Hello,

We run gomoku tables in science centres and do our own repairs. We need a six-axis robot arm that plays gomoku against visitors, with a tool for the stones, the board and the middle panel of the table. The same arm will serve our other exhibits, so we expect 800 arms a year. Tables, boards and stone tools are ordered one at a time.

The board has 12 by 12 lines, 27.5 mm apart. Our stones are 27 mm across, 9 mm high and weigh 5 g. The feeder fills two waiting places, 42 mm apart. The arm must reach all of them and repeat within ±0.1 mm. Elsewhere it carries 5 kg, centred up to 100 mm in front of the tool flange and 50 mm off its axis. Top speeds, from waist to flange, are 330, 300, 375, 375, 375 and 600°/s. The waist turns at least 150° each way.

Two people lift the arm, so 30 kg at most. An overhead camera reads the board, so shoulder and upper arm stay within 250 mm width. The table panel stays within 1.2 by 0.8 m. It all runs indoors, ten hours a day, behind glass. No electric wires may show between base and tool, and no grease may reach the board.

The tool flange follows ISO 9409-1-31.5-4-M5. The arm's foot takes four M10 bolts on a 160 mm square; our table frame, open below, has clearance holes for M10 bolts at 250 by 240 mm. Our cabinet has six 200 V servo outputs, 24 V, and space for air equipment.

If power fails, the arm must stay put and remember where it is. Our fitters should change any belt or motor within two hours, with the arm bolted down.

We can pay €6,500 per arm without cabinet. We assume you have the usual welding, sheet-metal, turning, milling and assembly shops, and suppliers for joinery, forgings, extrusions, castings, gears, mouldings and electronics.

---

**1. Reaching the far corner of the board**

The board lies beside the arm, centred 536 mm to the left of the base's axis and 19 mm forward. Its far crossing is then 708 mm from the waist axis. The stones leave 27.5 − 27 = 0.5 mm between neighbours, so fingers can't get in; a suction cup comes from above.

A flange pointing down would put the wrist 708 − 85 = 623 mm out from the shoulder axis. I keep the flange level and hang the cup's stem 98 mm beyond the wrist. The wrist then needs 525 mm out and 134 mm down, or 542 mm. Two links of 290 mm, with a 35 mm elbow offset, give 582 mm. Links of 260 mm would give only 522 mm. The nearest crossing folds the elbow to 138° of its 146°, so the board can't come much closer.

**2. Keeping the shoulder narrow**

A 400 W motor in line with the shoulder joint would reach at least 76 + 108 = 184 mm from the middle on one side. Instead it lies across the shoulder, 110 mm from the joint, and a belt drives the reducer. Width over the covers is 2 × (84 + 29) = 226 mm. The elbow joint has the same layout.

**3. Torque and speed at six axes**

A gearbox with 3 arcminutes of play would move the far stone by 0.00087 × 708 = 0.6 mm. I choose strain wave reducers, which have practically no play. Torques are in N m; link masses are estimates.

| Axis | Motor, total ratio | Holding need | Motor gives | Rated / peak | Motor speed |
|---|---|---|---|---|---|
| J1 waist | 400 W, 80 | – | 76 | 51 / 127 | 4400 rpm |
| J2 shoulder | 400 W, 100 | 74 | 89 | 87 / 204 | 5000 |
| J3 elbow | 200 W, 80 | 31 | 38 | 38 / 96 | 5000 |
| J4 roll | 100 W, 80 | 10 | 18 | 16 / 34 | 5000 |
| J5 bend | 50 W, 100 | 9.6 | 11 | 11 / 33 | 6250 |
| J6 twist | 50 W, 50 | 2.5 | 5.6 | 3.7 / 12 | 5000 |

J5, for example, holds 5 kg × 9.81 × 0.187 m = 9.2 N m plus the wrist's own weight. Where the rating lies below the motor's figure, the reducer sets it. J1 holds no weight; its 127 N m brings about 5.7 kg m² to full speed in some 0.26 s.

Each reducer's crossed roller bearing carries its joint. At J2 and J3 a 6809 ball bearing supports the other side, over 110 mm away; J5 has a 6805. These bearings float along the axis, so the reducer alone places the link. At J2, eight M6 on Ø42 share 204 / 0.021 = 9.7 kN, or 1.2 kN each.

**4. Wires through turning joints**

An outside loop is ruled out. J1 and J4 therefore have hollow reducers, with acetal sleeves, which turn only with the next link, between the harness and the fast shafts. At J2, J3 and J5 it passes the hollow journals opposite the reducers. Free lengths of 360 and 400 mm take the twist at J1 and J4: 190° / 0.40 m = 475°/m, and the stiffest wires bear 1250°/m.

**5. A slim forearm and wrist**

The J4 motor lies under the roll axis in the elbow box. The J5 motor lies across the forearm, 90 mm behind its joint. Only the J6 motor sits in the wrist, and drives its reducer directly.

**6. Power cuts and runaways**

Every motor has a spring-applied brake and an absolute encoder. A lithium cell behind a screw cap on the rear plate backs the turn counters and is changed from outside.

At J1 a hard dog meets a pin of soft steel. The pin bends and is replaced, rather than the casting. J2 lands on urethane buffers. At J3 a cast dog meets urethane pads, so no screw carries the blow. J5 has a screw running in a groove. J4 and J6 rely on software.

**7. Castings that fit the price**

Milling six hollow links from solid would waste most of the metal. Pressure die casting can't use the sand cores that these insides need, and its tools are dear for 800 sets. Gravity die casting in A356 suits: walls about 5 mm, 1.5° draft, and 1.5 mm stock where faces are milled. J2 and J3 share input shaft, journal, motor plate and pulleys.

**8. Picking a stone, and the table**

The stem slides 5 mm against a spring, so a small height error doesn't crush the stone. Even at 40 kPa below ambient, a 10 mm sealed circle holds 3 N against the stone's 0.05 N. The board lifts off two dowels. Two nests, 5 mm deep, leave 4 mm of each stone showing. A window in the pedestal plate lets the J1 motor out downward.

**Making**

- Gravity die cast A356-T6, milled, painted: base, shoulder, upper arm, elbow, forearm, wrist body.
- Injection moulded ABS V0: seven covers from four tools, since left and right are alike. They have 3° draft, and their screw notches open outward.
- Turned 6061: pulleys (teeth then milled), input caps, J6 adapter, nose cap, tool body, table posts. Each input cap's spigot and bearing seat are cut in one chucking.
- Milled 6061: pedestal plate, tension block.
- Turned steel: C45 shafts, journals and tool flange; S355 stop pin; 42CrMo4 dog; free-cutting spacers and end washers.
- Laser cut, some bent: steel motor plates, cable bar and bracket, bottom cover, connector plate; stainless rim; aluminium rating and type plates; PET notice. Bends have an inside radius of one thickness.
- Turned acetal sleeves and table legs; turned brass stem; coiled stainless spring.
- Routed: MDF table top, plywood board. The encoder supply is a small FR4 circuit board.
- Bought: servos, reducers, HTD belts, bearings, seals, buffers, sockets, lamp, air fittings, cup, screws and pins.

**Assembly and service**

1. Press in the J1 pin and dog. Screw the reducer to the shoulder with the sleeve shut in between, lower it on the base, and add the J1 belt and motor from below.
2. Set the upper arm in its fork; add reducer, input shaft, cap, bearing, journal, motor and belt. Repeat at the elbow.
3. Add forearm, J4 drive, wrist, J5 drive and the J6 unit.
4. Thread and tie the harness, screw on the connector plate, fasten the earth lugs, then fit the covers.
5. Screw the table top to the pedestal, bolt the arm on, add the tool, and teach the board.

Each fork cover comes off with four M3 screws. Slotted motor plates tension the belts. Gauge-pin holes at every axis restore the encoders' zero after a repair.

With the J2 or J3 belt or motor out, no brake holds that joint, and the arm could drop on the fitter's hands. So a headed 6 mm steel pin locks the joint first, through the gauge hole behind its right cover: J2 with the upper arm upright, J3 with the elbow at 90°. There either joint carries at most the elbow's 31 N m, which puts 31 / 0.045 = 690 N on the pin. Gauging needs holes only 3 mm deep; in the upper arm and elbow they are 6 mm deep, which gives the pin a firm hold and keeps the pressure at 690 / (6 × 6) = 19 MPa. Two such pins come in the box with each arm; they aren't in the model yet.

**Check**

- Board and waiting places: met; 542 of 582 mm at the far corner, and 138° of the elbow's 146° at the nearest crossing.
- Repeatability ±0.1 mm: to be tested at the flange. Not yet met at the cup: the stem's play alone allows 0.04 / 34 × 132 = ±0.155 mm; its guide must be closer or longer.
- 5 kg payload: rated torques cover it on estimated link masses; to be tested. J5 has the least reserve, 9.6 of 11 N m.
- Speeds: within the motors' limit, 6250 of 6500 rpm at most; with the full payload, to be tested.
- Waist: met, ±170° for the ±150° asked.
- Ten hours a day: belt and reducer life to be tested.
- Mass: about 27 kg estimated; to be tested.
- Width: met, 226 of 250 mm. Table panel: met, 1000 by 690 mm within 1200 by 800.
- Flange, foot and frame holes: met, four M5 on Ø31.5, a 160 mm square, and M10 threads at 250 by 240 mm. Cabinet supplies: six servo outputs and 24 V are used; the buyer must confirm up to 2.8 A (8.4 A peak) per output and 1.93 A at 24 V.
- Hidden electric wires: met, inside castings, covers and hollow joints. A thin air tube does show along forearm and tool.
- Grease: lip seals, O-rings and sealed bearings close the drives; to be tested. The greased wires through J1 and J4 lie in open sleeves, which need seals or a grease that can't run.
- Power failure: brakes and backed encoders on all axes; to be tested.
- Two-hour repairs: to be tested, with the pinning of J2 or J3 counted in. The J4 belt and the J6 motor look slowest: for one the forearm's wires must be unplugged and drawn back, for the other the greased J6 reducer comes off first.
- €6,500: not costed; quotes must settle it before release. Cored castings, shared drive pieces and paired covers serve it.

Weak spots still open: the air lines twist by 475°/m even if the whole free length takes part; the tube's maker must confirm that, or swivel joints be added. The J2 and J5 stops are sized for peak torque, not for a full-speed crash, and J4 has none to save its wires; the crash loads must be worked out, those stops changed to suit and one added at J4. A runaway at J1, estimated at 100 J, costs a stop pin, and the shoulder must come off to change it.

A dead motor or a torn belt can't bring J2 or J3 to its pin. If J2 has failed, the elbow's own motor first stretches the arm, with nobody in reach. Folded as at the nearest crossing, the wrist lies only 385 − 98 − 85 = 202 mm out from the shoulder axis, and a grip there could need up to 37 / 0.202 = 183 N. Then the payload comes off, and one fitter holds the stretched arm under the wrist, with at most (74 − 5 × 9.81 × 0.76) / 0.58 = 63 N. After a torn belt no brake holds the joint, so this grip comes before the payload is taken off, and needs up to 74 / 0.58 = 128 N until then. The other fitter releases the brake from the cabinet, or slackens the belt if the brake sticks, and sets the pin once the joint has been swung to its place. Until then only that grip holds the arm, so nobody may reach between the links. This hazard remains until a prop or sling is designed to carry the arm instead.

design.py (build123d, millimetres) builds the pieces and their assembly, and ends with product, the parts list, where each made piece names the folder of its shop programs. Part 1 of 4:

FILE: design.py
"""Six-axis arm that plays gomoku, with its suction tool, table and board."""

from functools import cache
from math import acos, asin, atan2, cos, degrees, dist, hypot, pi, radians, sin, tan

from build123d import *


# ---------------------------------------------------------------- axes
J2_HEIGHT, J2_OFFSET = 320, 85
ARM_LENGTH, ELBOW_OFFSET, FOREARM_LENGTH, FLANGE_REACH = 290, 35, 290, 80
POSE = {"J1": 96, "J2": 65, "J3": 94, "J4": 0, "J5": -69, "J6": 0}  # J2 from upright, J3 and J5 from straight
RANGE = {"J1": (-170, 170), "J2": (-65, 150), "J3": (-110, 146), "J4": (-190, 190), "J5": (-120, 120), "J6": (-360, 360)}
OVERRUN = 0.5  # degrees from a limit to its hard stop
MASTERING = {"J1": 0, "J2": 0, "J3": 90, "J4": 0, "J5": 0, "J6": 0}  # the pose in which gauge pins set the encoders
REDUCTION = {"J1": 50, "J2": 100, "J3": 80, "J4": 50, "J5": 100, "J6": 50}


def polar(radius, angle, centre=(0, 0)):
    return centre[0] + radius * cos(radians(angle)), centre[1] + radius * sin(radians(angle))


def bolt_circle(diameter, count, first=0):
    return [polar(diameter / 2, first + 360 * k / count) for k in range(count)]


def both_sides(*spots):
    return [(x, side * y) for x, y in spots for side in (1, -1)]


def waist(a, b, radius):
    """The hollow arc that joins the lobes a and b on the right of the way from a to b."""
    span, to_a, to_b = dist(a[:2], b[:2]), a[2] + radius, b[2] + radius
    angle = atan2(b[1] - a[1], b[0] - a[0]) - acos((span**2 + to_a**2 - to_b**2) / (2 * span * to_a))
    return (*polar(to_a, degrees(angle), a), -radius)


def waisted(a, b, radius):
    return [a, waist(a, b, radius), b, waist(b, a, radius)]


def oblong(x0, x1, y0, y1, radius):
    return [(x0 + radius, y0 + radius, radius), (x1 - radius, y0 + radius, radius), (x1 - radius, y1 - radius, radius), (x0 + radius, y1 - radius, radius)]


# An outline is a list of arcs (x, y, radius), anticlockwise, joined by tangents; a negative radius is hollow.
# In every link x runs forward, y to the left (the belt side) and z up.

# ---------------------------------------------------------------- castings, covers and holes in general
WALL, DRAFT, STOCK, CAST_RADIUS = 5, 1.5, 1.5, 2
SLOPE = tan(radians(DRAFT))
COVER_WALL, COVER_DRAFT, NOTCH_RADIUS, NOTCH_FLOOR, BOSS_RADIUS = 2.5, 3, 3.8, 4, 5.5
PITCH = {3: 0.5, 4: 0.7, 5: 0.8, 6: 1, 8: 1.25, 10: 1.5, 12: 1, 16: 1.5, 30: 1.5}
CLEARANCE = {3: 3.4, 4: 4.5, 5: 5.5, 6: 6.6, 10: 11}
LEAD_IN, PILOT_PLAY = 0.5, 0.04
RING_GRIP, SHAFT_GRIP, RING_PLAY = 0.02, 0.005, 0.02  # each bearing has one tight ring (N7 in a link, k5 on an input shaft) and one that slides into place
PIN_GRIP = 0.02  # m6 pins in holes reamed under size
DIAMOND_WIDTH, DIAMOND_ANGLE = 0.75, 60  # a diamond pin's head: its width as a share of the diameter, and the angle of its flanks at each land
END_PLAY, LIP_SQUEEZE = 0.4, 0.5  # behind a bearing ring that floats; of a lip seal on its running face

# ---------------------------------------------------------------- drives
# Motors: frame, across corners, stator, brake and encoder lengths, pilot, shaft, shaft length, bolt circle, screw
MOTORS = {400: (60, 76, 65, 25, 18, 50, 14, 24.5, 70, 4), 200: (60, 76, 49, 25, 18, 50, 14, 24.5, 70, 4),  # the standard flange of the 60 frame
          100: (38, 50, 56, 16, 12, 30, 8, 17, 45, 3), 50: (38, 50, 40, 11, 13, 30, 8, 17, 45, 3)}  # and of the 38 frame
LARGE_MOTOR_HOLES, SMALL_MOTOR_HOLES = bolt_circle(MOTORS[400][8], 4, 45), bolt_circle(MOTORS[50][8], 4, 45)
# By shaft diameter. The motor shaft's shoulder and its height over the flange; the spacer that stands on it: bore, outside, length
MOTOR_SHOULDERS, SPACERS = {14: (17, 5), 8: (10, 3)}, {14: (14.1, 22, 9.5), 8: (8.1, 13, 7.5)}
KEYS = {14: (5, 3, 2.3, 10), 8: (2, 1.2, 1, 6)}  # DIN 6885: size, depth in the shaft, depth in the hub, length on an input shaft
END_WASHERS = {14: (20, 1.5, 1.7, 5), 8: (12, 1, 1.2, 3)}  # outside, thickness, spigot length, screw
SHAFT_FLAT, BORE_CHAMFER, CLAMP_GAP = 1, 0.3, 0.3  # the last between a shaft's end and its washer
# HTD profiles by pitch: pitch line over the tips, groove width and depth, belt width and back, face, flange thickness and rise
PROFILES = {5: (0.57, 3.2, 2.1, 9, 1.7, 10.5, 1.5, 2.2), 3: (0.38, 1.9, 1.2, 6, 1.2, 7, 1, 1.7)}
FLANKS = {5: (6, 0.5), 3: (8, 0.25)}  # the groove's flare in degrees, and the radius of the tooth's tip
PULLEYS = {"20-5M": (20, 5, 14), "32-5M": (32, 5, 38), "25-3M": (25, 3, 8), "40-3M": (40, 3, 25)}  # teeth, pitch, bore
PULLEY_HUBS = {"32-5M": (52, 10, 5, 8), "40-3M": (36, 7, 4, 6)}  # on the hollow shafts: diameter, length, set screw and its length
SET_SCREW_ANGLES = (0, 90)
BELT_SPAN = {"J1": 64.5, "J2": 110, "J3": 160, "J4": 68, "J5": 90}
# Hollow reducers: flange, its thickness, body, length, spigot, shaft, its bore, its overhang
HOLLOW = {"J1": (110, 8, 90, 34, 70, 38, 29, 24.5), "J4": (80, 7, 64, 32, 50, 25, 19, 21.5)}
SPIGOT_HEIGHT, SLEEVE_COLLAR, SLEEVE_WALL = 3, 3, 1.2
J1_FLANGE_HOLES, J1_BODY_HOLES = bolt_circle(102, 12, 15), bolt_circle(77, 12, 15)
J4_FLANGE_HOLES, J4_BODY_HOLES = bolt_circle(73, 8, 22.5), bolt_circle(54, 8, 22.5)
# Cup reducers: flange, body, length under the flange, output, mouth
CUP = {"J2": (107, 86, 36, 58, 64), "J3": (93, 72, 28, 45, 52)}
CUP_FLANGE = 8
CUP_HOLES = {"J2": bolt_circle(96, 8), "J3": bolt_circle(82, 8)}
OUTPUT_HOLES = {"J2": bolt_circle(42, 8, 22.5), "J3": bolt_circle(34, 8, 22.5), "J5": bolt_circle(22, 6), "J6": bolt_circle(14, 6)}
OUTPUT_SCREW = {"J2": 6, "J3": 5, "J5": 4}
J5_FLANGE, J5_FLANGE_THICKNESS, J5_BODY, J5_MOUTH, J5_SPIGOT, J5_FLANGE_HOLES = 68, 7, 52, 45, 11, bolt_circle(61, 8)
J6_BODY, J6_MOUTH, J6_OUTPUT, J6_HOLES, J6_THREAD = 55, 36, 30, bolt_circle(49, 4, 15), 7.5
J6_DOWELS, J6_DOWEL, J6_DOWEL_DEPTH = bolt_circle(49, 2, 90), 3, 6
OUTPUT_DOWEL_AT, OUTPUT_DOWEL = (0, -11), 4
OUTPUT_POSITION = 0.02  # position tolerance of the tool flange's seat and dowel hole
# Ball bearings: bore, outside, width, over the inner ring
BEARINGS = {"6809": (45, 58, 7, 50.5), "6805": (25, 37, 7, 28.8), "6804": (20, 32, 7, 23.8), "6800": (10, 19, 5, 12.9), "625": (5, 16, 5, 8.5), "685": (5, 11, 5, 6.9)}
# Input shafts, with z = 0 on the reducer's seat: pilot bearing, cap bearing and pulley, each with the z where it starts; the wave generator's two ends
INPUTS = {**dict.fromkeys(("J2", "J3"), (("625", -19.6), ("6804", 3), ("20-5M", 15), (-7, 2))), "J5": (("685", -8), ("6800", 4.5), ("25-3M", 11), (-2, 3.5))}
# Input caps: flange, its thickness, spigot, its length, screw, holes
CAPS = {**{j: (CUP[j][0], 4, CUP[j][4], 2, 5, CUP_HOLES[j]) for j in CUP}, "J5": (J5_FLANGE, 3.5, J5_MOUTH, 2.5, 3, J5_FLANGE_HOLES)}
CAP_SEAT, CAP_HUB, CAP_RING = {"J2": CUP_FLANGE, "J3": CUP_FLANGE, "J5": J5_FLANGE_THICKNESS}, 40, 6  # the last: the O-ring's bore over the spigot
SHAFT_SEAL, SHAFT_SEAL_SEAT = (17, 23, 3), 10.7
# Journals: flange, its thickness, pilot, its length, bore, screw, holes
JOURNALS = {"6809": (78, 4, 60, 9.5, 37, 4, bolt_circle(69, 4, 45)), "6805": (52, 3, 38, 6, 19, 3, bolt_circle(45, 4, 45))}
# Hard stops. At J1 a flat dog meets a sleeved pin of ductile steel; a runaway at full speed and load (100 J) bends the pin by 25 degrees at most, and it is then renewed
J1_STOP_RADIUS, J1_PIN, J1_PIN_DEPTH, J1_PIN_HEIGHT, J1_PIN_VENT, J1_BUFFER = 74, 16, 32, 43, 8, (12, 12)  # the last: the sleeve's bore and length
J1_DOG, J1_DOG_GRIP, J1_DOG_DEPTH, J1_BLADE, J1_BLADE_WIDTH, J1_BLADE_LENGTH, J1_BLADE_ROOT = 20, 0.04, 16, 8, 19.6, 11, 1.5
# J2 lands on two flat buffers at each end: diameter, height
FLAT_BUFFER, BUFFER_STUD, STUD_LENGTH = (20, 8), 6, 8
# At J3 a dog cast on the elbow's hub presses a pad against a lug cast on the cheek. The pad: width, thickness, height
J3_DOG_TIP, J3_DOG_HALF, J3_DOG_FACE, J3_PAD, J3_LUG_END = 71, 13, 65.5, (15, 8, 13), 38
J5_STOP_RADIUS, J5_STOP_SCREW, J5_STOP_GROOVE = 31.5, 6, (7, 4)
# Mastering: a gauge pin passes the right cheek into the hub at J2, J3 and J5; at J1, J4 and J6 a gauge with two pins bridges the joint
# At J2 and J3 the hub's hole is deeper, for the service pin that locks the joint while its belt or motor is out
GAUGE_RADIUS, GAUGE_PIN, LOCK_DEPTH, SMALL_GAUGE_PIN, GAUGE_DEPTH, J5_GAUGE = 45, 6, 6, 4, 3, polar(30, 35)

# ---------------------------------------------------------------- base
FOOT, FOOT_HEIGHT, FOOT_SEAT, FOOT_HOLES = oblong(-100, 100, -100, 100, 14), 17, 15, both_sides((80, 80), (-80, 80))
FOOT_DOWELS = [(88, 62), (-62, -88)]
COLUMN_RADIUS, COLUMN_FOOT_RADIUS, COLUMN_STEP, BASE_HEIGHT = 92, 98, 164, 186
BOX_REAR, BOX_HALF, BOX_EAVES, BOX_HEIGHT, BOX_TOP_HALF = -184, 69, 108, 146, 60
BASE_FLOOR, DECK_UNDERSIDE, J1_SEAT, DECK_BOSS, DECK_BORE = 8, 138, 146, 150, 60
HATCH, HATCH_RECESS, HATCH_DEPTH = oblong(-108, 56, -53, 53, 16), oblong(-120, 68, -63, 63, 22), 4.5
HATCH_HOLES = both_sides((-114, 30), (62, 30))
REAR_WINDOW, REAR_HOLES = oblong(-48, 48, 16, 130, 10), [(y, z) for z in (14, 72, 132) for y in (-54, 54)]
J1_PLATE_SEAT, J1_PLATE_HOLES = 120, both_sides((-52, 42), (32, 42))
DECK, J1_SEAL, J1_SEAL_DEPTH = DECK_UNDERSIDE + WALL, 176, 4
DECK_WINDOW, EARTH_TERMINAL = 26, (60, -90)  # over the J1 motor's shaft; for the second earth wire
BREATHER_ANGLE, BREATHER_HEIGHT, BREATHER_SEAT = 50, 154, 93

# ---------------------------------------------------------------- forks of J2 and J3, from the middle plane outward
HUB_FACE, FORK_GAP, CHEEK_SEAT, CHEEK_RIM = 66.5, 68, 76, 84
HUB_INSIDE, HUB_BORE, HUB_POCKET = 57, 54, 98
MOTOR_PLATE = [(-38, 0, 6.5), (-25, -25, 8), (41, -25, 8), (41, 25, 8), (-25, 25, 8)]
MOTOR_PLATE_HOLES, PLATE_THICKNESS, SLOT_TRAVEL = [(-38, 0), (41, 25), (41, -25)], 4, 3
MOTOR_WINDOW = oblong(-33, 33, -31.5, 31.5, 10)

# ---------------------------------------------------------------- shoulder
DISC_UNDERSIDE, DISC_RIM, DISC_RISE, DISC_BOSS, SHOULDER_FLOOR = 188, 204, 46, 57, 194
J1_FLANGE_SEAT = J1_SEAT + HOLLOW["J1"][3]
J2_BELT_ANGLE, SHOULDER_RADIUS, LOBE_RADIUS, SHOULDER_COVER_HEIGHT = 31, 68, 52, 29
# From the J2 axis, with x along the belt:
J2_MOTOR = -BELT_SPAN["J2"]
SHOULDER_COVER = waisted((J2_MOTOR, 0, LOBE_RADIUS), (0, 0, SHOULDER_RADIUS), 220)
SHOULDER_COVER_HOLES = both_sides(polar(SHOULDER_RADIUS - 5, 70), polar(LOBE_RADIUS - 5, 90, (J2_MOTOR, 0)))
SHOULDER_WINDOW, SHOULDER_TIE = [(J2_MOTOR, 0, 39), (-82, -30, 15)], (-56, -14)
# From the mounting face:
J2_AXIS = (J2_OFFSET, J2_HEIGHT)
J2_MOTOR_AXIS = polar(J2_MOTOR, J2_BELT_ANGLE, J2_AXIS)
SHOULDER_CHEEK = [(*J2_MOTOR_AXIS, LOBE_RADIUS), (-16, 208, 12), (22, 208, 12), (*J2_AXIS, SHOULDER_RADIUS),
                  waist((*J2_AXIS, SHOULDER_RADIUS), (*J2_MOTOR_AXIS, LOBE_RADIUS), 220)]
SADDLE = [(*J2_MOTOR_AXIS, 45), (-43, 204, 10), (44, 204, 10), (39, 246, 16)]
# The J2 stops, each in the frame of the upper arm as it lands: angle, seat of the buffers, outline of the anvil
J2_STOPS = [(RANGE["J2"][0] - OVERRUN, (85, 48.5), oblong(70, 96, 47, 78, 4)), (RANGE["J2"][1] + OVERRUN, (75, -48.5), [(42, -86, 7), (82, -90, 7), (100, -64, 7), (82, -54, 7), (69, -54, 7)])]
J2_BUFFER_HOLES, J2_BUFFER_FLAT, ANVIL_HALF = both_sides((0, 12)), oblong(-11, 15, -36, 36, 10), 26

# ---------------------------------------------------------------- upper arm
J3_MOTOR = ARM_LENGTH - BELT_SPAN["J3"]
ROOT_RADIUS, ROOT_HALF, POD_RADIUS, FORK_RADIUS, ARM_COVER_HEIGHT = 57, 65, 50, 58, 24
GATE_FLAT = ROOT_RADIUS + 2  # where the gate is milled off
ARM_TRUNK = waisted((0, 0, ROOT_RADIUS), (J3_MOTOR - 8, 0, 42), 120)
ARM_COVER = waisted((J3_MOTOR, 0, POD_RADIUS), (ARM_LENGTH, 0, FORK_RADIUS), 700)
ARM_COVER_HOLES = both_sides((J3_MOTOR + 28, 44), polar(FORK_RADIUS - 5, 82, (ARM_LENGTH, 0)))
ARM_BARREL = [(J3_MOTOR + x, z, r) for x, z, r in ((-36, -22, 34), (-14, -40, 16), (23, -21, 16), (5, 13, 34), (-4, 26, 30), (-36, 22, 34))]  # cut back for the folded forearm
J2_OUTPUT, J2_WEB = CHEEK_SEAT - CUP["J2"][2], 8
ARM_WINDOW, ARM_TIES = oblong(J3_MOTOR - 38, J3_MOTOR + 33, -32, 32, 22), [(180, 0), (224, 0)]

# ---------------------------------------------------------------- elbow
ELBOW_FRONT, ELBOW_REAR, ELBOW_TOP, ELBOW_HALF, ELBOW_BOSS = 72, -60, 88, 51, 56
ELBOW_SECTION = [(0, -30, 30), (33, -41, 18), (ELBOW_HALF - 10, 60, 10), (22, 77, 10), (0, ELBOW_TOP - 20, 20), (-22, 77, 10), (10 - ELBOW_HALF, 60, 10), (-33, -41, 18)]
ELBOW_SIDE = [(ELBOW_REAR + 4, -62, 5), (18, -32, 30), (ELBOW_FRONT - 7, -4, 8), (ELBOW_FRONT - 4, 95, 5), (ELBOW_REAR + 4, 95, 5)]
ELBOW_COVER_DEPTH, ELBOW_COVER_BROW = 35, 20
ELBOW_COVER_HOLES = [(y, z) for z in (-40, 58) for y in (5 - ELBOW_HALF, ELBOW_HALF - 5)]
J3_OUTPUT, J3_WEB = CHEEK_SEAT - CUP["J3"][2], 7
J4_SEAT, J4_WEB, J4_WEB_BORE, J4_RECESS, J4_RECESS_DEPTH = 44, 6, 44, 83, 8
J4_PLATE_SEAT, J4_PLATE_HOLES, SMALL_PLATE = 21, [(0, -6), (26, -33), (-26, -33)], 2  # seen from behind
ELBOW_BAR, BAR_HOLES, BAR_LENGTH, BAR_THICKNESS = (16, 76), [(0, 6), (0, -6)], 56, 3
LAMP, LAMP_THREAD, LAMP_SEAT = (26, 0), 12, ELBOW_TOP - 1
RATING_PLATE, RATING_PLATE_THICKNESS = oblong(-42, 4, -19, 19, 3), 1
BLANKING_SCREWS, BLANKING_SEAT = [(44, 52), (60, 34)], ELBOW_HALF - 1

# ---------------------------------------------------------------- forearm
FOREARM_REAR, FOREARM_CROTCH = J4_SEAT + HOLLOW["J4"][3], 230
WRIST_FACE, WRIST_GAP, FOREARM_SEAT, FOREARM_RIM, FOREARM_COVER_HEIGHT = 28.5, 30, 35, 42, 17
FOREARM_HALF_HEIGHT, FOREARM_TIP = 48, 38
FOREARM_BELLY = [(184, side * (FOREARM_HALF_HEIGHT - 44), 44) for side in (-1, 1)]
FOREARM_SIDE = [(FOREARM_REAR + 13, 12 - FOREARM_HALF_HEIGHT, 12), FOREARM_BELLY[0], waist(FOREARM_BELLY[0], (FOREARM_LENGTH, 0, FOREARM_TIP), 160), (FOREARM_LENGTH, 0, FOREARM_TIP),
                waist((FOREARM_LENGTH, 0, FOREARM_TIP), FOREARM_BELLY[1], 160), FOREARM_BELLY[1], (FOREARM_REAR + 13, FOREARM_HALF_HEIGHT - 12, 12)]
FOREARM_COVER_HOLES = both_sides((124, FOREARM_HALF_HEIGHT - 5), (256, 30))
J5_MOTOR = FOREARM_LENGTH - BELT_SPAN["J5"]
FOREARM_RAKE = 2.5  # degrees by which the covers' roofs fall behind the J5 motor
J5_PLATE_HOLES, J5_PLATE_LUG = both_sides((-27, 14), (33, 14)), -40
J5_BLOCK, J5_BLOCK_HOLES, J5_BOLT_HEIGHT = -49, [(0, 8), (0, -8)], 8.5
J5_POCKET, J5_WINDOW = oblong(-58, 42, -22, 22, 6), oblong(-22, 22, -20.5, 20.5, 4.5)
FOREARM_WINDOW, FOREARM_BAR, FOREARM_TIE = oblong(100, 196, -27, 27, 12), (144, -34), (208, 0)
USER_POCKET, USER_FLOOR, USER_SOCKET, USER_AIR = oblong(98, 148, -28, 28, 8), 41, (114, 13), [(112, -14), (134, -12)]

# ---------------------------------------------------------------- wrist and flange
WRIST_RADIUS, WRIST_NOSE, WRIST_FRONT, NOSE = 38, 58, 36, 58
LEAD_CHANNEL, J5_SLEEVE_SEAT, J5_SLEEVE_BORE = oblong(-22.5, -16, -3.5, 3.5, 1.5), 19.5, 34  # for the J6 motor's leads
LEAD_BUSH = (3.8, 16, 5)  # bore, outside, length
J5_OUTPUT, J5_WEB, WRIST_BEARING = 24.5, 4, FOREARM_SEAT - JOURNALS["6805"][3]
J5_RECESS, J6_POCKET, J6_POCKET_FLOOR = J5_BODY + 1, oblong(*2 * (J5_WEB - J5_OUTPUT, J5_OUTPUT - J5_WEB), 5.5), WRIST_FRONT - sum(MOTORS[50][2:4]) - 1.5
J6_SEAT, J6_FACE, NOSE_FRONT = 39.5, 62, 74.5
J6_SPIGOT, J6_CAM, J6_SEAL, J6_SEAL_SEAT = 42.5, (43.5, 50.5), (10, 17, 3), 38.7
J6_RING, J6_RING_GROOVE = (34, 1), (34.4, 40.85, 1.5)  # the O-ring on the adapter's spigot; its groove's floor, middle and width
NOSE_RINGS, NOSE_PORT = (64, 71.5), 67.75
# ISO 9409-1-31.5-4-M5
FLANGE, FLANGE_RECESS, FLANGE_RECESS_DEPTH, FLANGE_PIN = 40, 20, 6, 5
FLANGE_HOLES, FLANGE_PIN_AT = bolt_circle(31.5, 4, 45), (15.75, 0)

# ---------------------------------------------------------------- suction tool
TOOL, TOOL_LENGTH, STEM_AT, TOOL_FLAT = 52, 32, 18, 24
STEM, STEM_BORE, STEM_TOP, STEM_TIP, CUP_TIP, STEM_TRAVEL = 8, 4, 32, -112, -125, 5
STEM_TUBE, STEM_PLAY, STEM_SEAT, STEM_FITTING = 8.5, 0.04, 18, 20
SPRING, SPRING_WIRE, SPRING_SEAT, SPRING_FREE = 10, 0.7, -10, 26
AIR_BORE = 2.5

# ---------------------------------------------------------------- table and board
PEDESTAL, PEDESTAL_THICKNESS = oblong(-150, 150, -306, 140, 12), 15
BASE_DOWEL_DEPTH = 9  # in the pedestal
ANCHORS = both_sides((125, 120), (-125, 120))  # tapped for M10 bolts that come up through the exhibit's frame
TABLE = oblong(-800, 200, -370, 320, 30)  # the middle of the exhibit's table
TABLE_HEIGHT, TABLE_THICKNESS = 55, 18
RECESS, RIM, RIM_THICKNESS = oblong(-113, 113, -270, 103, 20), oblong(-153, 153, -310, 143, 20), 1.5
POSTS = [(x, y) for x in (-133, 133) for y in (-250, 80)]
FEET = [(x, y) for x in (-750, -330) for y in (-320, 270)]
BOARD, BOARD_THICKNESS, BOARD_AT, LINES, LINE_PITCH, LINE_WIDTH, LINE_DEPTH = 345, 15, (-536, 19), 12, 27.5, 1.5, 0.8
BOARD_DOWELS, BOARD_DOWEL_HOLE, BOARD_DOWEL_DEPTH, BOARD_DOWEL_RISE = [(-130, -130), (130, 130)], 6.1, 9, 3
STONE, STONE_HEIGHT = 27, 9
DARK_STONES, PALE_STONES = [(1, 2), (1, 3), (2, 0), (4, 0)], [(2, 2), (3, 1), (3, 2), (2, 3), (4, 1)]
FEED_NESTS, NEST, NEST_DEPTH = [(-540, 242), (-498, 242)], STONE + 0.4, 5  # the exhibit's feeder, which refills them, and its camera are left out

# ---------------------------------------------------------------- connector plate, seen from behind
PANEL_THICKNESS = 2
PANEL = [(-64, 6, 4), (64, 6, 4), (56, BOX_EAVES, 10), (55, 141, 4), (-55, 141, 4), (-56, BOX_EAVES, 10)]
SOCKETS, SOCKET_BORE, SOCKET_HOLES = [(-24, 52), (24, 52)], 31, bolt_circle(44, 4, 45)
AIR_INLETS, EARTH_STUD, TYPE_PLATE = [(14, 93), (34, 93)], (0, 24), oblong(0, 46, 114, 139, 2)
PCB, PCB_AT, PCB_HOLES, PCB_STANDOFF = (60, 26, 1.6), (0, 115), both_sides((26, 9), (-26, 9)), 8
CELL_HOLDER_AT, CELL_THREAD, CELL_DEPTH = (-26, 87), 22, 36
LOCK_WASHER, EARTH_LUG = 0.8, 0.8
# The links' bonding screws: on the right cheeks, and on the elbow's rear face
BOND_SCREW, BOND_SEAT, BONDS = 4, 20, {"shoulder": [(-44, -34)], "arm": [(204, 24)], "elbow": [(41, 40)], "forearm": both_sides((208, 19))}
ENCODER_RAILS = ("+5V", "0V", "VBAT")


# ================================================================ sketch and feature helpers
UP, DOWN = (Align.CENTER, Align.CENTER, Align.MIN), (Align.CENTER, Align.CENTER, Align.MAX)


def level(z):
    return Plane.XY.offset(z)


def side_view(y, at=(0, 0), angle=0):
    """The plane at y whose sketch axes are the link's x and z; its normal points to the right (-y)."""
    return Plane((at[0], y, at[1]), (cos(radians(angle)), 0, sin(radians(angle))), (0, -1, 0))


def rear_view(x, z=0):
    """The plane at x as seen from behind; its normal points backward."""
    return Plane((x, 0, z), (0, -1, 0), (-1, 0, 0))


def front_view(x, z=0):
    return Plane((x, 0, z), (0, 1, 0), (1, 0, 0))


def shifted(points, dx, dy=0):
    return [(x + dx, y + dy, *rest) for x, y, *rest in points]


def arcs_of(outline, inset=0):
    """Each arc of an outline as (centre, radius, first angle, last angle)."""
    arcs = [(x, y, r - inset) for x, y, r in outline]
    normals = [degrees(atan2(b[1] - a[1], b[0] - a[0]) - acos(round((a[2] - b[2]) / dist(a[:2], b[:2]), 12))) for a, b in zip(arcs, arcs[1:] + arcs[:1])]
    return [((x, y), r, first, first + (last - first) % 360 - 360 * (r < 0)) for (x, y, r), first, last in zip(arcs, normals[-1:] + normals, normals)]


def profile(outline, inset=0):
    ends = [[polar(r, angle, centre) for angle in (first, (first + last) / 2, last)] for centre, r, first, last in arcs_of(outline, inset)]
    edges = []
    for arc, following in zip(ends, ends[1:] + ends[:1]):
        edges.append(Edge.make_three_point_arc(*arc))
        if dist(arc[2], following[0]) > 1e-3:
            edges.append(Edge.make_line(arc[2], following[0]))
    return Face(Wire(edges))


def tapered(outline, plane, rows, ruled=True):
    """A loft of one outline through rows (height over the plane, inset)."""
    return Solid.make_loft([plane.offset(height) * profile(outline, inset).outer_wire() for height, inset in rows], ruled)


def prism(outline, plane, start, end, inset=0):
    return Solid.extrude(plane.offset(start) * profile(outline, inset), plane.z_dir * (end - start))


def rods(plane, spots, diameter, start, end):
    return [Solid.make_cylinder(diameter / 2, abs(end - start), Plane(plane.from_local_coords((x, y, min(start, end))), plane.x_dir, plane.z_dir)) for x, y in spots]


def turned(points, plane=Plane.XY):
    """A solid of revolution about the plane's normal through points (diameter, height)."""
    return plane * Solid.revolve(Face(Wire.make_polygon([(d / 2, 0, z) for d, z in points])), 360, Axis.Z)


def crowned(outline, half, crown, edge=0):
    """A link's body: the outline at both sides, swelling to the parting plane by its draft and crown."""
    swell = lambda y: SLOPE * (half - y) + crown * (1 - (y / half) ** 2)
    right = tapered(outline, side_view(0), [(y, -swell(y)) for y in ((0, half / 2, half) if crown else (0, half))], ruled=not crown)
    if edge:
        right = right.fillet(edge, right.faces().sort_by(Axis.Y)[0].edges())
    return right.fuse(right.mirror(Plane.XZ))


def rounded(outline, half, edge, inset=0):
    """An outline drawn to both sides, with its end edges rounded."""
    body = prism(outline, side_view(0), -half, half, inset)
    return body.fillet(edge, body.faces().filter_by(Axis.Y).edges())


def cut(*solids):
    add(list(solids), mode=Mode.SUBTRACT)


def blend(builder, solid, radius):
    """Adds a solid, with a fillet where it meets what is there."""
    add(solid)
    fillet(builder.edges(Select.NEW), radius)


def holes(plane, spots, diameter, start, end):
    cut(*rods(plane, spots, diameter, start, end))


def seat(plane, diameter, start, end):
    """A bored seat about the plane's origin, with a lead-in at its start."""
    lead = LEAD_IN if end > start else -LEAD_IN
    cut(turned([(0, start), (diameter + 2 * LEAD_IN, start), (diameter, start + lead), (diameter, end), (0, end)], plane))


def tapped(plane, spots, size, start, end):
    """Blind tapped holes, drilled three pitches deeper than the thread."""
    holes(plane, spots, size, start, end)
    holes(plane, spots, size - PITCH[size], start, end + 3 * PITCH[size] * (1 if end > start else -1))


def countersunk(plane, spots, size, start, end):
    """Holes for ISO 10642 screws whose heads lie flush at start."""
    head, hole = 2.24 * size, CLEARANCE[size]
    inward = 1 if end > start else -1
    cut(*[turned([(0, start - inward), (head + 2, start - inward), (hole, start + inward * (head - hole) / 2), (hole, end), (0, end)], plane.shift_origin(plane.from_local_coords(spot))) for spot in spots])


def arc_groove(plane, radius, first, last, width, start, end):
    outline = [(*polar(radius, first), width / 2), (0, 0, radius + width / 2), (*polar(radius, last), width / 2), (0, 0, width / 2 - radius)]
    cut(prism(outline, plane, start, end))


def tray(outline, screws, plane, floor, rim, wall=WALL):
    """The cast hollow under a cover, less the bosses of its screws."""
    out = 1 if rim > floor else -1
    top, rise = rim + out * (STOCK + 1), 0.5
    hollow = tapered(outline, plane, [(floor + out * STOCK, wall + rise), (top, wall)])
    hollow = hollow.fillet(CAST_RADIUS, hollow.faces().sort_by(Axis(plane.origin, out * plane.z_dir))[0].edges())
    return hollow.cut(*[turned([(0, floor), (2 * (BOSS_RADIUS + rise), floor), (2 * BOSS_RADIUS, top + out), (0, top + out)], plane.shift_origin(plane.from_local_coords(spot))) for spot in screws])


ORIGIN = [(0, 0)]


# ================================================================ base
@cache
def base_skin():
    def box_section(z, half):
        return level(z) * profile(oblong(BOX_REAR - 1 - SLOPE * (BOX_HEIGHT - z), -20, -half, half, 3)).outer_wire()

    top = BASE_HEIGHT + STOCK
    box = Solid.make_loft([box_section(-STOCK, BOX_HALF), box_section(BOX_EAVES, BOX_HALF - 3), box_section(BOX_HEIGHT, BOX_TOP_HALF)], True)
    with BuildPart() as skin:
        add(turned([(0, -STOCK), (2 * COLUMN_FOOT_RADIUS, -STOCK), (2 * COLUMN_RADIUS + 4, COLUMN_STEP), (2 * COLUMN_RADIUS + 1, COLUMN_STEP + 3), (2 * COLUMN_RADIUS, top), (0, top)]))
        blend(skin, box.fillet(2.5, box.faces().sort_by(Axis.Z)[-1].edges()), 5)
        add(tapered(FOOT, level(0), [(-STOCK, 0), (FOOT_HEIGHT, 0.6)]))
        fillet(skin.edges(Select.NEW).group_by(Axis.Z)[-1], 1.5)
    return skin.part


@cache
def base_well():
    """The open top of the column, round the J1 reducer."""
    top = BASE_HEIGHT + STOCK + 1
    well = turned([(0, DECK_BOSS), (102, DECK_BOSS), (108, DECK), (170, DECK), (173, top), (0, top)])
    return well.fillet(CAST_RADIUS, well.edges().filter_by(GeomType.CIRCLE).filter_by_position(Axis.Z, 0, DECK_BOSS - 1))


@cache
def base_room():
    roof = DECK_UNDERSIDE - STOCK
    column = turned([(0, BASE_FLOOR), (2 * (COLUMN_FOOT_RADIUS - WALL), BASE_FLOOR), (2 * (COLUMN_RADIUS - WALL) + 5, roof), (0, roof)])
    box = prism([(-58, BASE_FLOOR + 6, 5), (58, BASE_FLOOR + 6, 5), (51, BOX_EAVES, 10), (50, 135, 5), (-50, 135, 5), (-51, BOX_EAVES, 10)], rear_view(0), 50, -BOX_REAR - 7)
    with BuildPart() as room:
        add(box.fillet(CAST_RADIUS, box.faces().sort_by(Axis.X)[0].edges()))
        holes(level(0), ORIGIN, 2 * COLUMN_RADIUS, roof, BOX_HEIGHT)
        add(column.fillet(4, column.edges().filter_by(GeomType.CIRCLE)))
        cut(*[Pos(x, y) * turned([(0, J1_PLATE_SEAT - STOCK), (12, J1_PLATE_SEAT - STOCK), (13.5, roof + 1), (0, roof + 1)]) for x, y in J1_PLATE_HOLES])
        cut(tapered([(J1_STOP_RADIUS, 0, J1_PIN), (COLUMN_RADIUS, 0, J1_PIN)], level(0), [(DECK - J1_PIN_DEPTH - WALL, 1), (roof + 1, 0)]))
        add(prism(HATCH, level(0), -20, BASE_FLOOR + 2))
        add(prism(REAR_WINDOW, rear_view(BOX_REAR), -10, 8))
        add(rods(level(0), ORIGIN, DECK_BORE, roof - 1, DECK_BOSS + 15))
    return room.part


J1_PIN_SEAT, J1_DOG_SEAT = Plane((J1_STOP_RADIUS, 0, DECK)), Plane((-J1_STOP_RADIUS, 0, DISC_UNDERSIDE), (1, 0, 0), (0, 0, -1))
BREATHER = Plane((*polar(BREATHER_SEAT, BREATHER_ANGLE), BREATHER_HEIGHT), (0, 0, 1), (*polar(1, BREATHER_ANGLE), 0))
# The mouths of the holes for the two-pin gauges, each in its link's frame
GAUGES = {"base": side_view(-COLUMN_RADIUS, (0, BASE_HEIGHT - 11)), "shoulder": side_view(-COLUMN_RADIUS, (0, DISC_UNDERSIDE + 4)),
          "elbow": Plane((ELBOW_FRONT - 6, 0, ELBOW_TOP)), "forearm": Plane((FOREARM_REAR + 6, 0, FOREARM_HALF_HEIGHT + 3.5)),
          "wrist": Plane((0, 0, -WRIST_RADIUS - 1), (1, 0, 0), (0, 0, -1))}


def gauge_hole(link):
    holes(GAUGES[link], ORIGIN, SMALL_GAUGE_PIN, 1, -GAUGE_DEPTH)


def make_base():
    with BuildPart() as base:
        add(base_skin())
        cut(base_well(), base_room())
        # machined underside, top and rear
        holes(level(0), ORIGIN, 500, -5, 0)
        holes(level(BASE_HEIGHT), ORIGIN, 500, 0, 5)
        holes(rear_view(BOX_REAR), ORIGIN, 500, 0, 10)
        holes(level(0), FOOT_HOLES, CLEARANCE[10], 0, FOOT_HEIGHT)
        holes(level(0), FOOT_HOLES, 21, FOOT_SEAT, FOOT_HEIGHT)
        holes(level(0), FOOT_DOWELS, 6, 0, 9)
        holes(level(0), [EARTH_TERMINAL], 5, 0, FOOT_HEIGHT)
        cut(prism(HATCH_RECESS, level(0), 0, HATCH_DEPTH))
        holes(level(0), HATCH_HOLES, 3, HATCH_DEPTH, BASE_FLOOR + 2)
        tapped(rear_view(BOX_REAR), REAR_HOLES, 4, 0, -8.5)
        # J1 seat, motor plate bosses, stop and seal
        seat(level(0), HOLLOW["J1"][2], DECK_BOSS, J1_SEAT)
        holes(level(0), ORIGIN, 88, DECK_UNDERSIDE - STOCK, DECK_UNDERSIDE)
        holes(level(0), J1_BODY_HOLES, CLEARANCE[4], DECK_UNDERSIDE, J1_SEAT)
        holes(level(0), J1_PLATE_HOLES, 20, J1_PLATE_SEAT - STOCK, J1_PLATE_SEAT)
        holes(level(0), J1_PLATE_HOLES, 5, J1_PLATE_SEAT, DECK_BOSS)
        holes(level(0), J1_PLATE_HOLES, CLEARANCE[5], J1_PLATE_SEAT + 12, DECK_BOSS)
        seat(J1_PIN_SEAT, J1_PIN - PIN_GRIP, 0, -J1_PIN_DEPTH)
        holes(J1_PIN_SEAT, ORIGIN, J1_PIN_VENT, 0, -J1_PIN_DEPTH - WALL)
        seat(level(BASE_HEIGHT), J1_SEAL, 0, -J1_SEAL_DEPTH)
        holes(level(DECK_UNDERSIDE), [(-BELT_SPAN["J1"], 0)], DECK_WINDOW, -STOCK, DECK_BOSS - DECK_UNDERSIDE)
        gauge_hole("base")
        holes(BREATHER, ORIGIN, 16, 0, 3)
        holes(BREATHER, ORIGIN, 10, 0, -9)
    return base.part


# ================================================================ features that J2 and J3 share
def fork_seats(joint, axis, motor, screws):
    """Reducer and motor seats in the left cheek, journal and gauge hole in the right. axis, motor and screws' plane lie in the link's middle."""
    flange, body = CUP[joint][:2]
    journal, _, pilot, _, _, screw, spots = JOURNALS["6809"]
    holes(axis, ORIGIN, flange + 2, -CHEEK_SEAT, -CHEEK_RIM)
    seat(axis, body, -CHEEK_SEAT, 1 - FORK_GAP)
    holes(axis, CUP_HOLES[joint], 5, -CHEEK_SEAT, -FORK_GAP)
    cut(prism(MOTOR_PLATE, motor, -CHEEK_SEAT, -CHEEK_RIM, -SLOT_TRAVEL / 2))
    tapped(motor, MOTOR_PLATE_HOLES, 4, -CHEEK_SEAT, 2.5 - FORK_GAP)
    holes(axis, ORIGIN, journal + 2, CHEEK_SEAT, CHEEK_RIM)
    seat(axis, pilot, CHEEK_SEAT, FORK_GAP - 1)
    holes(axis, spots, screw, CHEEK_SEAT, FORK_GAP)
    holes(axis, [(GAUGE_RADIUS, 0)], GAUGE_PIN, CHEEK_RIM, FORK_GAP)
    for side in (1, -1):
        tapped(screws[0], screws[1], 3, side * CHEEK_RIM, side * (CHEEK_RIM - 7.5))


HUB_GAUGE = {"J2": polar(GAUGE_RADIUS, J2_BELT_ANGLE - 90 + MASTERING["J2"]), "J3": polar(GAUGE_RADIUS, MASTERING["J3"])}


def hub_seats(joint, output, web):
    """The link between the cheeks: output seat on the left, bearing seat and gauge hole on the right."""
    middle, (_, outside, width, _) = side_view(0), BEARINGS["6809"]
    for side in (1, -1):
        holes(middle, ORIGIN, 124, side * HUB_FACE, side * (HUB_FACE + 3))
    seat(middle, CUP[joint][3], -output - 2, -output)
    holes(middle, OUTPUT_HOLES[joint], CLEARANCE[OUTPUT_SCREW[joint]], -output, web - output)
    holes(middle, OUTPUT_HOLES[joint], 2 * OUTPUT_SCREW[joint] - 0.5, web - output, web + STOCK - output)
    holes(middle, ORIGIN, HUB_BORE, HUB_INSIDE - 1, HUB_FACE)
    seat(middle, outside - RING_GRIP, HUB_FACE, HUB_FACE - width)
    holes(middle, [HUB_GAUGE[joint]], GAUGE_PIN, HUB_FACE, HUB_FACE - LOCK_DEPTH)


def hub_pocket(output):
    """The cast pocket in which a reducer's body lies."""
    return turned([(0, -output - 2), (HUB_POCKET - 4, -output - 2), (HUB_POCKET, -output - 4), (HUB_POCKET + 2, -FORK_GAP - 1), (0, -FORK_GAP - 1)], side_view(0))


def tie_seats(plane, spots, floor, gap):
    holes(plane, spots, 20, floor, floor + STOCK)
    holes(plane, spots, 3, floor, gap)


def bond_seats(plane, link, floor, gap):
    """Bare spot faces and threads for the earth lugs."""
    holes(plane, BONDS[link], BOND_SEAT, floor, floor + STOCK)
    holes(plane, BONDS[link], BOND_SCREW, floor, gap)


# ================================================================ shoulder
J2_PLANE, J2_MOTOR_PLANE = side_view(0, J2_AXIS, J2_BELT_ANGLE), side_view(0, J2_MOTOR_AXIS, J2_BELT_ANGLE)


def arm_at(angle):
    """The upper arm's frame in the shoulder's."""
    return Pos(J2_OFFSET, 0, J2_HEIGHT) * Rot(0, angle - 90, 0)


J2_BUFFER_SEATS = [Plane(arm_at(angle) * Pos(x, 0, z) * Rot(180 * (z > 0), 0, 0)) for angle, (x, z), _ in J2_STOPS]


@cache
def shoulder_skin():
    under, boss = DISC_UNDERSIDE - STOCK, J1_FLANGE_SEAT - STOCK
    cheek = tapered(SHOULDER_CHEEK, side_view(0), [(FORK_GAP, -0.5), (CHEEK_RIM + STOCK, 0)])
    with BuildPart() as skin:
        add(turned([(0, boss - 3), (2 * DISC_BOSS, boss), (2 * DISC_BOSS, under - 2), (2 * COLUMN_RADIUS, under), (2 * COLUMN_RADIUS, DISC_RIM), (0, DISC_RIM + DISC_RISE)]))
        fillet(skin.edges().filter_by(GeomType.CIRCLE).sort_by(Axis.Z)[-1], 6)
        blend(skin, rounded(SADDLE, FORK_GAP + 3, 6, -0.5), 3)
        add([cheek, cheek.mirror(Plane.XZ)])
        add([arm_at(angle) * rounded(anvil, ANVIL_HALF, CAST_RADIUS) for angle, _, anvil in J2_STOPS])
    return skin.part


@cache
def shoulder_room():
    with BuildPart() as room:
        add(turned([(0, SHOULDER_FLOOR), (2 * COLUMN_RADIUS - 14, SHOULDER_FLOOR), (2 * COLUMN_RADIUS - 14, DISC_RIM - 2), (0, DISC_RIM + DISC_RISE - 5.5)]))
        fillet(room.edges().filter_by(GeomType.CIRCLE), CAST_RADIUS)
        holes(J1_DOG_SEAT, [(-2, 0)], J1_DOG + 16, 0, -DISC_RISE)
        add(rounded(SADDLE, FORK_GAP - 1, 3, WALL - 0.5))
        angle, _, anvil = J2_STOPS[1]
        add(arm_at(angle) * rounded(shifted(anvil, 0, -WALL), ANVIL_HALF - WALL, 1.5, WALL))
        add(prism(MOTOR_WINDOW, J2_MOTOR_PLANE, 0, -CHEEK_RIM - 10))
        add(prism(SHOULDER_WINDOW, J2_PLANE, 0, CHEEK_RIM + 10))
    return room.part


def shoulder_trays():
    return [tray(SHOULDER_COVER, SHOULDER_COVER_HOLES, J2_PLANE, side * CHEEK_SEAT, side * CHEEK_RIM) for side in (1, -1)]


def sleeve_seat(joint, plane, depth):
    """Pilot recess for a hollow reducer, the recess that shuts in the sleeve's collar, and the cable way; the plane's normal points into the link."""
    spigot, shaft, bore = HOLLOW[joint][4:7]
    seat(plane, spigot, 0, SPIGOT_HEIGHT + 0.2)
    holes(plane, ORIGIN, shaft + 6, 0, SPIGOT_HEIGHT + SLEEVE_COLLAR)
    holes(plane, ORIGIN, bore + 2, 0, depth)


def make_shoulder():
    with BuildPart() as shoulder:
        add(shoulder_skin())
        cut(shoulder_room(), *shoulder_trays())
        for side in (1, -1):
            cut(prism(oblong(-90, 170, DISC_RIM + 5, 400, 1), side_view(0), side * CHEEK_RIM, side * (CHEEK_RIM + 3)))
        cut(turned([(0, 170), (200, 170), (200, DISC_UNDERSIDE), (2 * DISC_BOSS - 2, DISC_UNDERSIDE), (2 * DISC_BOSS - 2, J1_FLANGE_SEAT), (0, J1_FLANGE_SEAT)]))
        sleeve_seat("J1", level(J1_FLANGE_SEAT), SHOULDER_FLOOR + 2 - J1_FLANGE_SEAT)
        tapped(level(J1_FLANGE_SEAT), J1_FLANGE_HOLES, 4, 0, 9.5)
        seat(J1_DOG_SEAT, J1_DOG - J1_DOG_GRIP, 0, -J1_DOG_DEPTH)
        for plane in J2_BUFFER_SEATS:
            cut(prism(J2_BUFFER_FLAT, plane, 0, 6))
            holes(plane, J2_BUFFER_HOLES, BUFFER_STUD, 0, -STUD_LENGTH - 3)
        gauge_hole("shoulder")
        fork_seats("J2", J2_PLANE, J2_MOTOR_PLANE, (J2_PLANE, SHOULDER_COVER_HOLES))
        tie_seats(J2_PLANE, [SHOULDER_TIE], CHEEK_SEAT, FORK_GAP)
        bond_seats(J2_PLANE, "shoulder", CHEEK_SEAT, FORK_GAP)
    return shoulder.part


# ================================================================ J1 hard stop
J1_PIN_NECK, J1_PIN_HEAD, J1_PIN_STEP = J1_PIN - 0.2, J1_BUFFER[0] - 0.1, J1_PIN_HEIGHT - J1_BUFFER[1]
J1_PIN_OUTSIDE = [(J1_PIN - 1, -J1_PIN_DEPTH), (J1_PIN, 1 - J1_PIN_DEPTH), (J1_PIN, 0), (J1_PIN_NECK, 1), (J1_PIN_NECK, J1_PIN_STEP),
                  (J1_PIN_HEAD, J1_PIN_STEP), (J1_PIN_HEAD, J1_PIN_HEIGHT - LEAD_IN), (J1_PIN_HEAD - 1, J1_PIN_HEIGHT)]
J1_DOG_OUTSIDE = [(J1_DOG - 1, -J1_DOG_DEPTH), (J1_DOG, 1 - J1_DOG_DEPTH), (J1_DOG, -LEAD_IN), (J1_BLADE_WIDTH, -LEAD_IN), (J1_BLADE_WIDTH, J1_BLADE_LENGTH)]


def make_j1_stop_pin():
    with BuildPart() as pin:
        add(solid_of(J1_PIN_OUTSIDE))
    return pin.part


def make_j1_dog():
    """It is pressed in with its blade along the radius, so that the pin can't glance off."""
    with BuildPart() as dog:
        add(solid_of(J1_DOG_OUTSIDE))
        flank = prism(oblong(J1_BLADE / 2, J1_DOG, 0, J1_DOG, J1_BLADE_ROOT), front_view(0), -J1_DOG, J1_DOG)
        cut(flank, flank.mirror(Plane.XZ))
    return dog.part


# ================================================================ upper arm
J3_PLANE, J3_MOTOR_PLANE = side_view(0, (ARM_LENGTH, 0)), side_view(0, (J3_MOTOR, 0))
J3_SWING = (RANGE["J3"][1] - RANGE["J3"][0]) / 2 + OVERRUN  # of the dog, to each side of the upper arm's line


@cache
def arm_skin():
    with BuildPart() as skin:
        add(crowned(ARM_TRUNK, ROOT_HALF, 1.5, 4).split(Plane.XZ))
        add(crowned(ARM_COVER, CHEEK_RIM + STOCK, 1.5).split(Plane.XZ))
        fillet([edge for edge in skin.edges(Select.NEW) if abs(edge.center().Y) > 1], 6)
        mirror(about=Plane.XZ)
        add(turned([(0, HUB_INSIDE), (105, HUB_INSIDE), (104, FORK_GAP), (0, FORK_GAP)], side_view(0)))
    return skin.part


def arm_gap():
    """The room between the cheeks, in which the elbow turns; two lugs on the right cheek back the J3 buffers."""
    (width, thickness, height), r = J3_PAD, CAST_RADIUS
    face, inner, outer = J3_DOG_HALF + thickness + r, J3_DOG_TIP - width + r, J3_DOG_TIP - r
    corners = [(inner, face), (outer, face), *[polar(hypot(x, face), J3_LUG_END) for x in (outer, inner)]]
    lug = prism([(x, y, r) for x, y in corners], side_view(0, (ARM_LENGTH, 0), J3_SWING), FORK_GAP - height, CHEEK_RIM)
    gap = crowned([(J3_MOTOR - 10, -65, 10), (ARM_LENGTH + 65, -65, 10), (ARM_LENGTH + 65, 65, 10), (J3_MOTOR + 12, 65, 10)], FORK_GAP, 0)
    return gap.cut(prism(ARM_BARREL, side_view(0), -CHEEK_RIM, CHEEK_RIM), lug, lug.mirror(Plane.XY))

@cache
def arm_room():
    with BuildPart() as room:
        add(rounded(ARM_TRUNK, ROOT_HALF - WALL, 4, WALL - 1))
        add(rounded(shifted([(-6, 0, 39), (-6, -26, 20), (23, -21, 11), (5, 13, 29)], J3_MOTOR), FORK_GAP - 1, 3))
        holes(side_view(0), ORIGIN, 2 * ROOT_RADIUS - 5, WALL - 1 - J2_OUTPUT, -FORK_GAP)
        holes(side_view(0), ORIGIN, CUP["J2"][3] + 8, J2_WEB + STOCK - J2_OUTPUT, -FORK_GAP)
        holes(side_view(0), ORIGIN, 2 * ROOT_RADIUS - 6, HUB_INSIDE + 0.5, FORK_GAP)
        holes(side_view(0), [(-ROOT_RADIUS - 2, 0)], 32, -J2_OUTPUT, FORK_GAP)  # a rib by which the gate feeds the bearing's boss
        add(rods(side_view(0), ORIGIN, HUB_BORE - 2 * STOCK, 0, CHEEK_RIM))
        add(prism(MOTOR_WINDOW, J3_MOTOR_PLANE, 0, -CHEEK_RIM - 10))
        add(prism(ARM_WINDOW, side_view(0), 0, CHEEK_RIM + 10))
    return room.part


def arm_trays():
    return [hub_pocket(J2_OUTPUT), *[tray(ARM_COVER, ARM_COVER_HOLES, side_view(0), side * CHEEK_SEAT, side * CHEEK_RIM, 4) for side in (1, -1)]]


def make_upper_arm():
    with BuildPart() as arm:
        add(arm_skin())
        cut(arm_gap(), arm_room(), *arm_trays())
        for side in (1, -1):
            holes(J3_MOTOR_PLANE, ORIGIN, 500, side * CHEEK_RIM, side * (CHEEK_RIM + 3))
        holes(rear_view(-GATE_FLAT), ORIGIN, 200, 0, 5)
        hub_seats("J2", J2_OUTPUT, J2_WEB)
        fork_seats("J3", J3_PLANE, J3_MOTOR_PLANE, (side_view(0), ARM_COVER_HOLES))
        tie_seats(side_view(0), ARM_TIES, CHEEK_SEAT, FORK_GAP)
        bond_seats(side_view(0), "arm", CHEEK_SEAT, FORK_GAP)
    return arm.part


# ================================================================ elbow
J3_STOP_ANGLE = sum(RANGE["J3"]) / 2


@cache
def elbow_skin():
    with BuildPart() as skin:
        add(prism(ELBOW_SECTION, front_view(0), ELBOW_REAR - 10, ELBOW_FRONT + 10))
        add(crowned(ELBOW_SIDE, ELBOW_HALF + 1, 0), mode=Mode.INTERSECT)
        fillet(skin.edges(Select.NEW).filter_by_position(Axis.X, ELBOW_REAR + 20, ELBOW_FRONT + 10), 3)
        blend(skin, turned([(0, -FORK_GAP), (2 * ELBOW_BOSS, -FORK_GAP), (2 * ELBOW_BOSS + 4, 0), (2 * ELBOW_BOSS, FORK_GAP), (0, FORK_GAP)], side_view(0)), 3)
        dog = oblong(ELBOW_BOSS - 6, J3_DOG_TIP, -J3_DOG_HALF, J3_DOG_HALF, CAST_RADIUS)
        add(tapered(dog, side_view(0, angle=J3_STOP_ANGLE), [(ELBOW_HALF - 3, -0.2), (J3_DOG_FACE, 0.3)]))
    return skin.part


@cache
def elbow_room():
    body, back = HOLLOW["J4"][2], J4_SEAT - J4_WEB - STOCK
    with BuildPart() as room:
        add(prism(ELBOW_SECTION, front_view(0), ELBOW_REAR - 20, ELBOW_FRONT - J4_RECESS_DEPTH - WALL, WALL))
        add(prism([(-100, -62, 6), *ELBOW_SIDE[1:3], (60, 100, 14), (-100, 100, 6)], side_view(0), -ELBOW_HALF, ELBOW_HALF, WALL - 0.5), mode=Mode.INTERSECT)
        holes(side_view(0), ORIGIN, HUB_BORE + 4, J3_WEB + STOCK - J3_OUTPUT, -FORK_GAP)
        add(rods(side_view(0), ORIGIN, 2 * (ELBOW_BOSS - WALL), 0, HUB_INSIDE))
        holes(front_view(0, ELBOW_OFFSET), ORIGIN, body + 12, back, ELBOW_FRONT)
        holes(rear_view(0), J4_PLATE_HOLES, 11, STOCK - J4_PLATE_SEAT, -ELBOW_FRONT)
        holes(rear_view(ELBOW_REAR), ELBOW_COVER_HOLES, 10, 3, -14)
        cut(*[prism([(y, z, 5), (ELBOW_HALF, z, 5)], rear_view(ELBOW_REAR), 3, -14) for y, z in BONDS["elbow"]])
        cut(prism(oblong(ELBOW_BAR[0] - 11, ELBOW_BAR[0] + 11, ELBOW_BAR[1] - 5, ELBOW_TOP, 4), rear_view(ELBOW_REAR), 3, -12))
        add(rods(side_view(0), ORIGIN, HUB_BORE - 2 * STOCK, HUB_INSIDE - 1, CHEEK_RIM))
        add(turned([(0, back - 1), (J4_WEB_BORE, back - 1), (J4_WEB_BORE, J4_SEAT + STOCK), (body - 2 * STOCK, J4_SEAT + STOCK), (body - 2 * STOCK, ELBOW_FRONT + 20), (0, ELBOW_FRONT + 20)], front_view(0, ELBOW_OFFSET)))
    return room.part


def elbow_trays():
    return [hub_pocket(J3_OUTPUT)]


ELBOW_BAR_HOLES = [(ELBOW_BAR[0] + y, ELBOW_BAR[1]) for _, y in BAR_HOLES]


def make_elbow():
    roll = front_view(0, ELBOW_OFFSET)
    with BuildPart() as elbow:
        add(elbow_skin())
        cut(elbow_room(), *elbow_trays())
        holes(front_view(ELBOW_FRONT), ORIGIN, 300, 0, 5)
        holes(rear_view(ELBOW_REAR), ORIGIN, 300, 0, 5)
        hub_seats("J3", J3_OUTPUT, J3_WEB)
        gauge_hole("elbow")
        # J4 seat and motor plate bosses
        seat(roll, J4_RECESS, ELBOW_FRONT, ELBOW_FRONT - J4_RECESS_DEPTH)
        seat(roll, HOLLOW["J4"][2], ELBOW_FRONT - J4_RECESS_DEPTH, J4_SEAT)
        holes(roll, ORIGIN, HOLLOW["J4"][2] - 2, J4_SEAT - J4_WEB, J4_SEAT - J4_WEB - STOCK)
        holes(roll, J4_BODY_HOLES, CLEARANCE[3], J4_SEAT, J4_SEAT - J4_WEB - STOCK)
        holes(rear_view(J4_PLATE_SEAT), J4_PLATE_HOLES, 14, 0, STOCK)
        tapped(rear_view(J4_PLATE_SEAT), J4_PLATE_HOLES, 4, 0, -9)
        # cover, cable bar, earth lug, lamp, rating plate and blanking screws
        tapped(rear_view(ELBOW_REAR), ELBOW_COVER_HOLES + ELBOW_BAR_HOLES, 3, 0, -7.5)
        tapped(rear_view(ELBOW_REAR), BONDS["elbow"], BOND_SCREW, 0, -8)
        holes(level(LAMP_SEAT), [LAMP], 20, 0, 2)
        holes(level(LAMP_SEAT), [LAMP], LAMP_THREAD, 0, -6)
        cut(prism(RATING_PLATE, level(LAMP_SEAT), 0, 2, -1))
        holes(side_view(BLANKING_SEAT), BLANKING_SCREWS, 11, 0, -2)
        tapped(side_view(BLANKING_SEAT), BLANKING_SCREWS, 5, 0, 7)
    return elbow.part


# ================================================================ forearm
J5_PLANE, J5_MOTOR_PLANE = side_view(0, (FOREARM_LENGTH, 0)), side_view(0, (J5_MOTOR, 0))


@cache
def forearm_skin():
    rear = [(FOREARM_REAR + 4, side * (FOREARM_HALF_HEIGHT - 5), 5) for side in (-1, 1)]
    return crowned([rear[0], *FOREARM_SIDE[1:-1], rear[1]], FOREARM_RIM + STOCK, 2.5)


def forearm_gap():
    """The room between the cheeks, in which the wrist turns."""
    return crowned(oblong(J5_MOTOR, FOREARM_LENGTH + 58, -64, 64, 10), WRIST_GAP, 0).cut(prism(oblong(100, FOREARM_CROTCH, -50, 50, 24), side_view(0), -40, 40))


@cache
def forearm_room():
    rear, front = FOREARM_REAR + 10, FOREARM_CROTCH - WALL
    outline = [(rear + 6, -39, 6), (184, -15, 30), (front - 14, -20, 14), (front - 14, 20, 14), (184, 25, 20), (152, 56, -20), (rear + 6, USER_FLOOR - WALL - 6, 6)]
    with BuildPart() as room:
        add(rounded(outline, WRIST_GAP, 3))
        add(prism(J5_WINDOW, J5_MOTOR_PLANE, 0, -FOREARM_RIM - 10, STOCK))
        add(prism(FOREARM_WINDOW, side_view(0), 0, FOREARM_RIM + 10))
    return room.part


def forearm_trays():
    outline = [*shifted(FOREARM_SIDE[:1], 7), *FOREARM_SIDE[1:-1], *shifted(FOREARM_SIDE[-1:], 7)]
    return [tray(outline, FOREARM_COVER_HOLES, side_view(0), side * FOREARM_SEAT, side * FOREARM_RIM, 4) for side in (1, -1)]


FOREARM_BAR_SEAT, FOREARM_BAR_HOLES = (shifted(spots, *FOREARM_BAR) for spots in (oblong(-13, 13, -6.5, 14, 5.5), [spot[::-1] for spot in BAR_HOLES]))
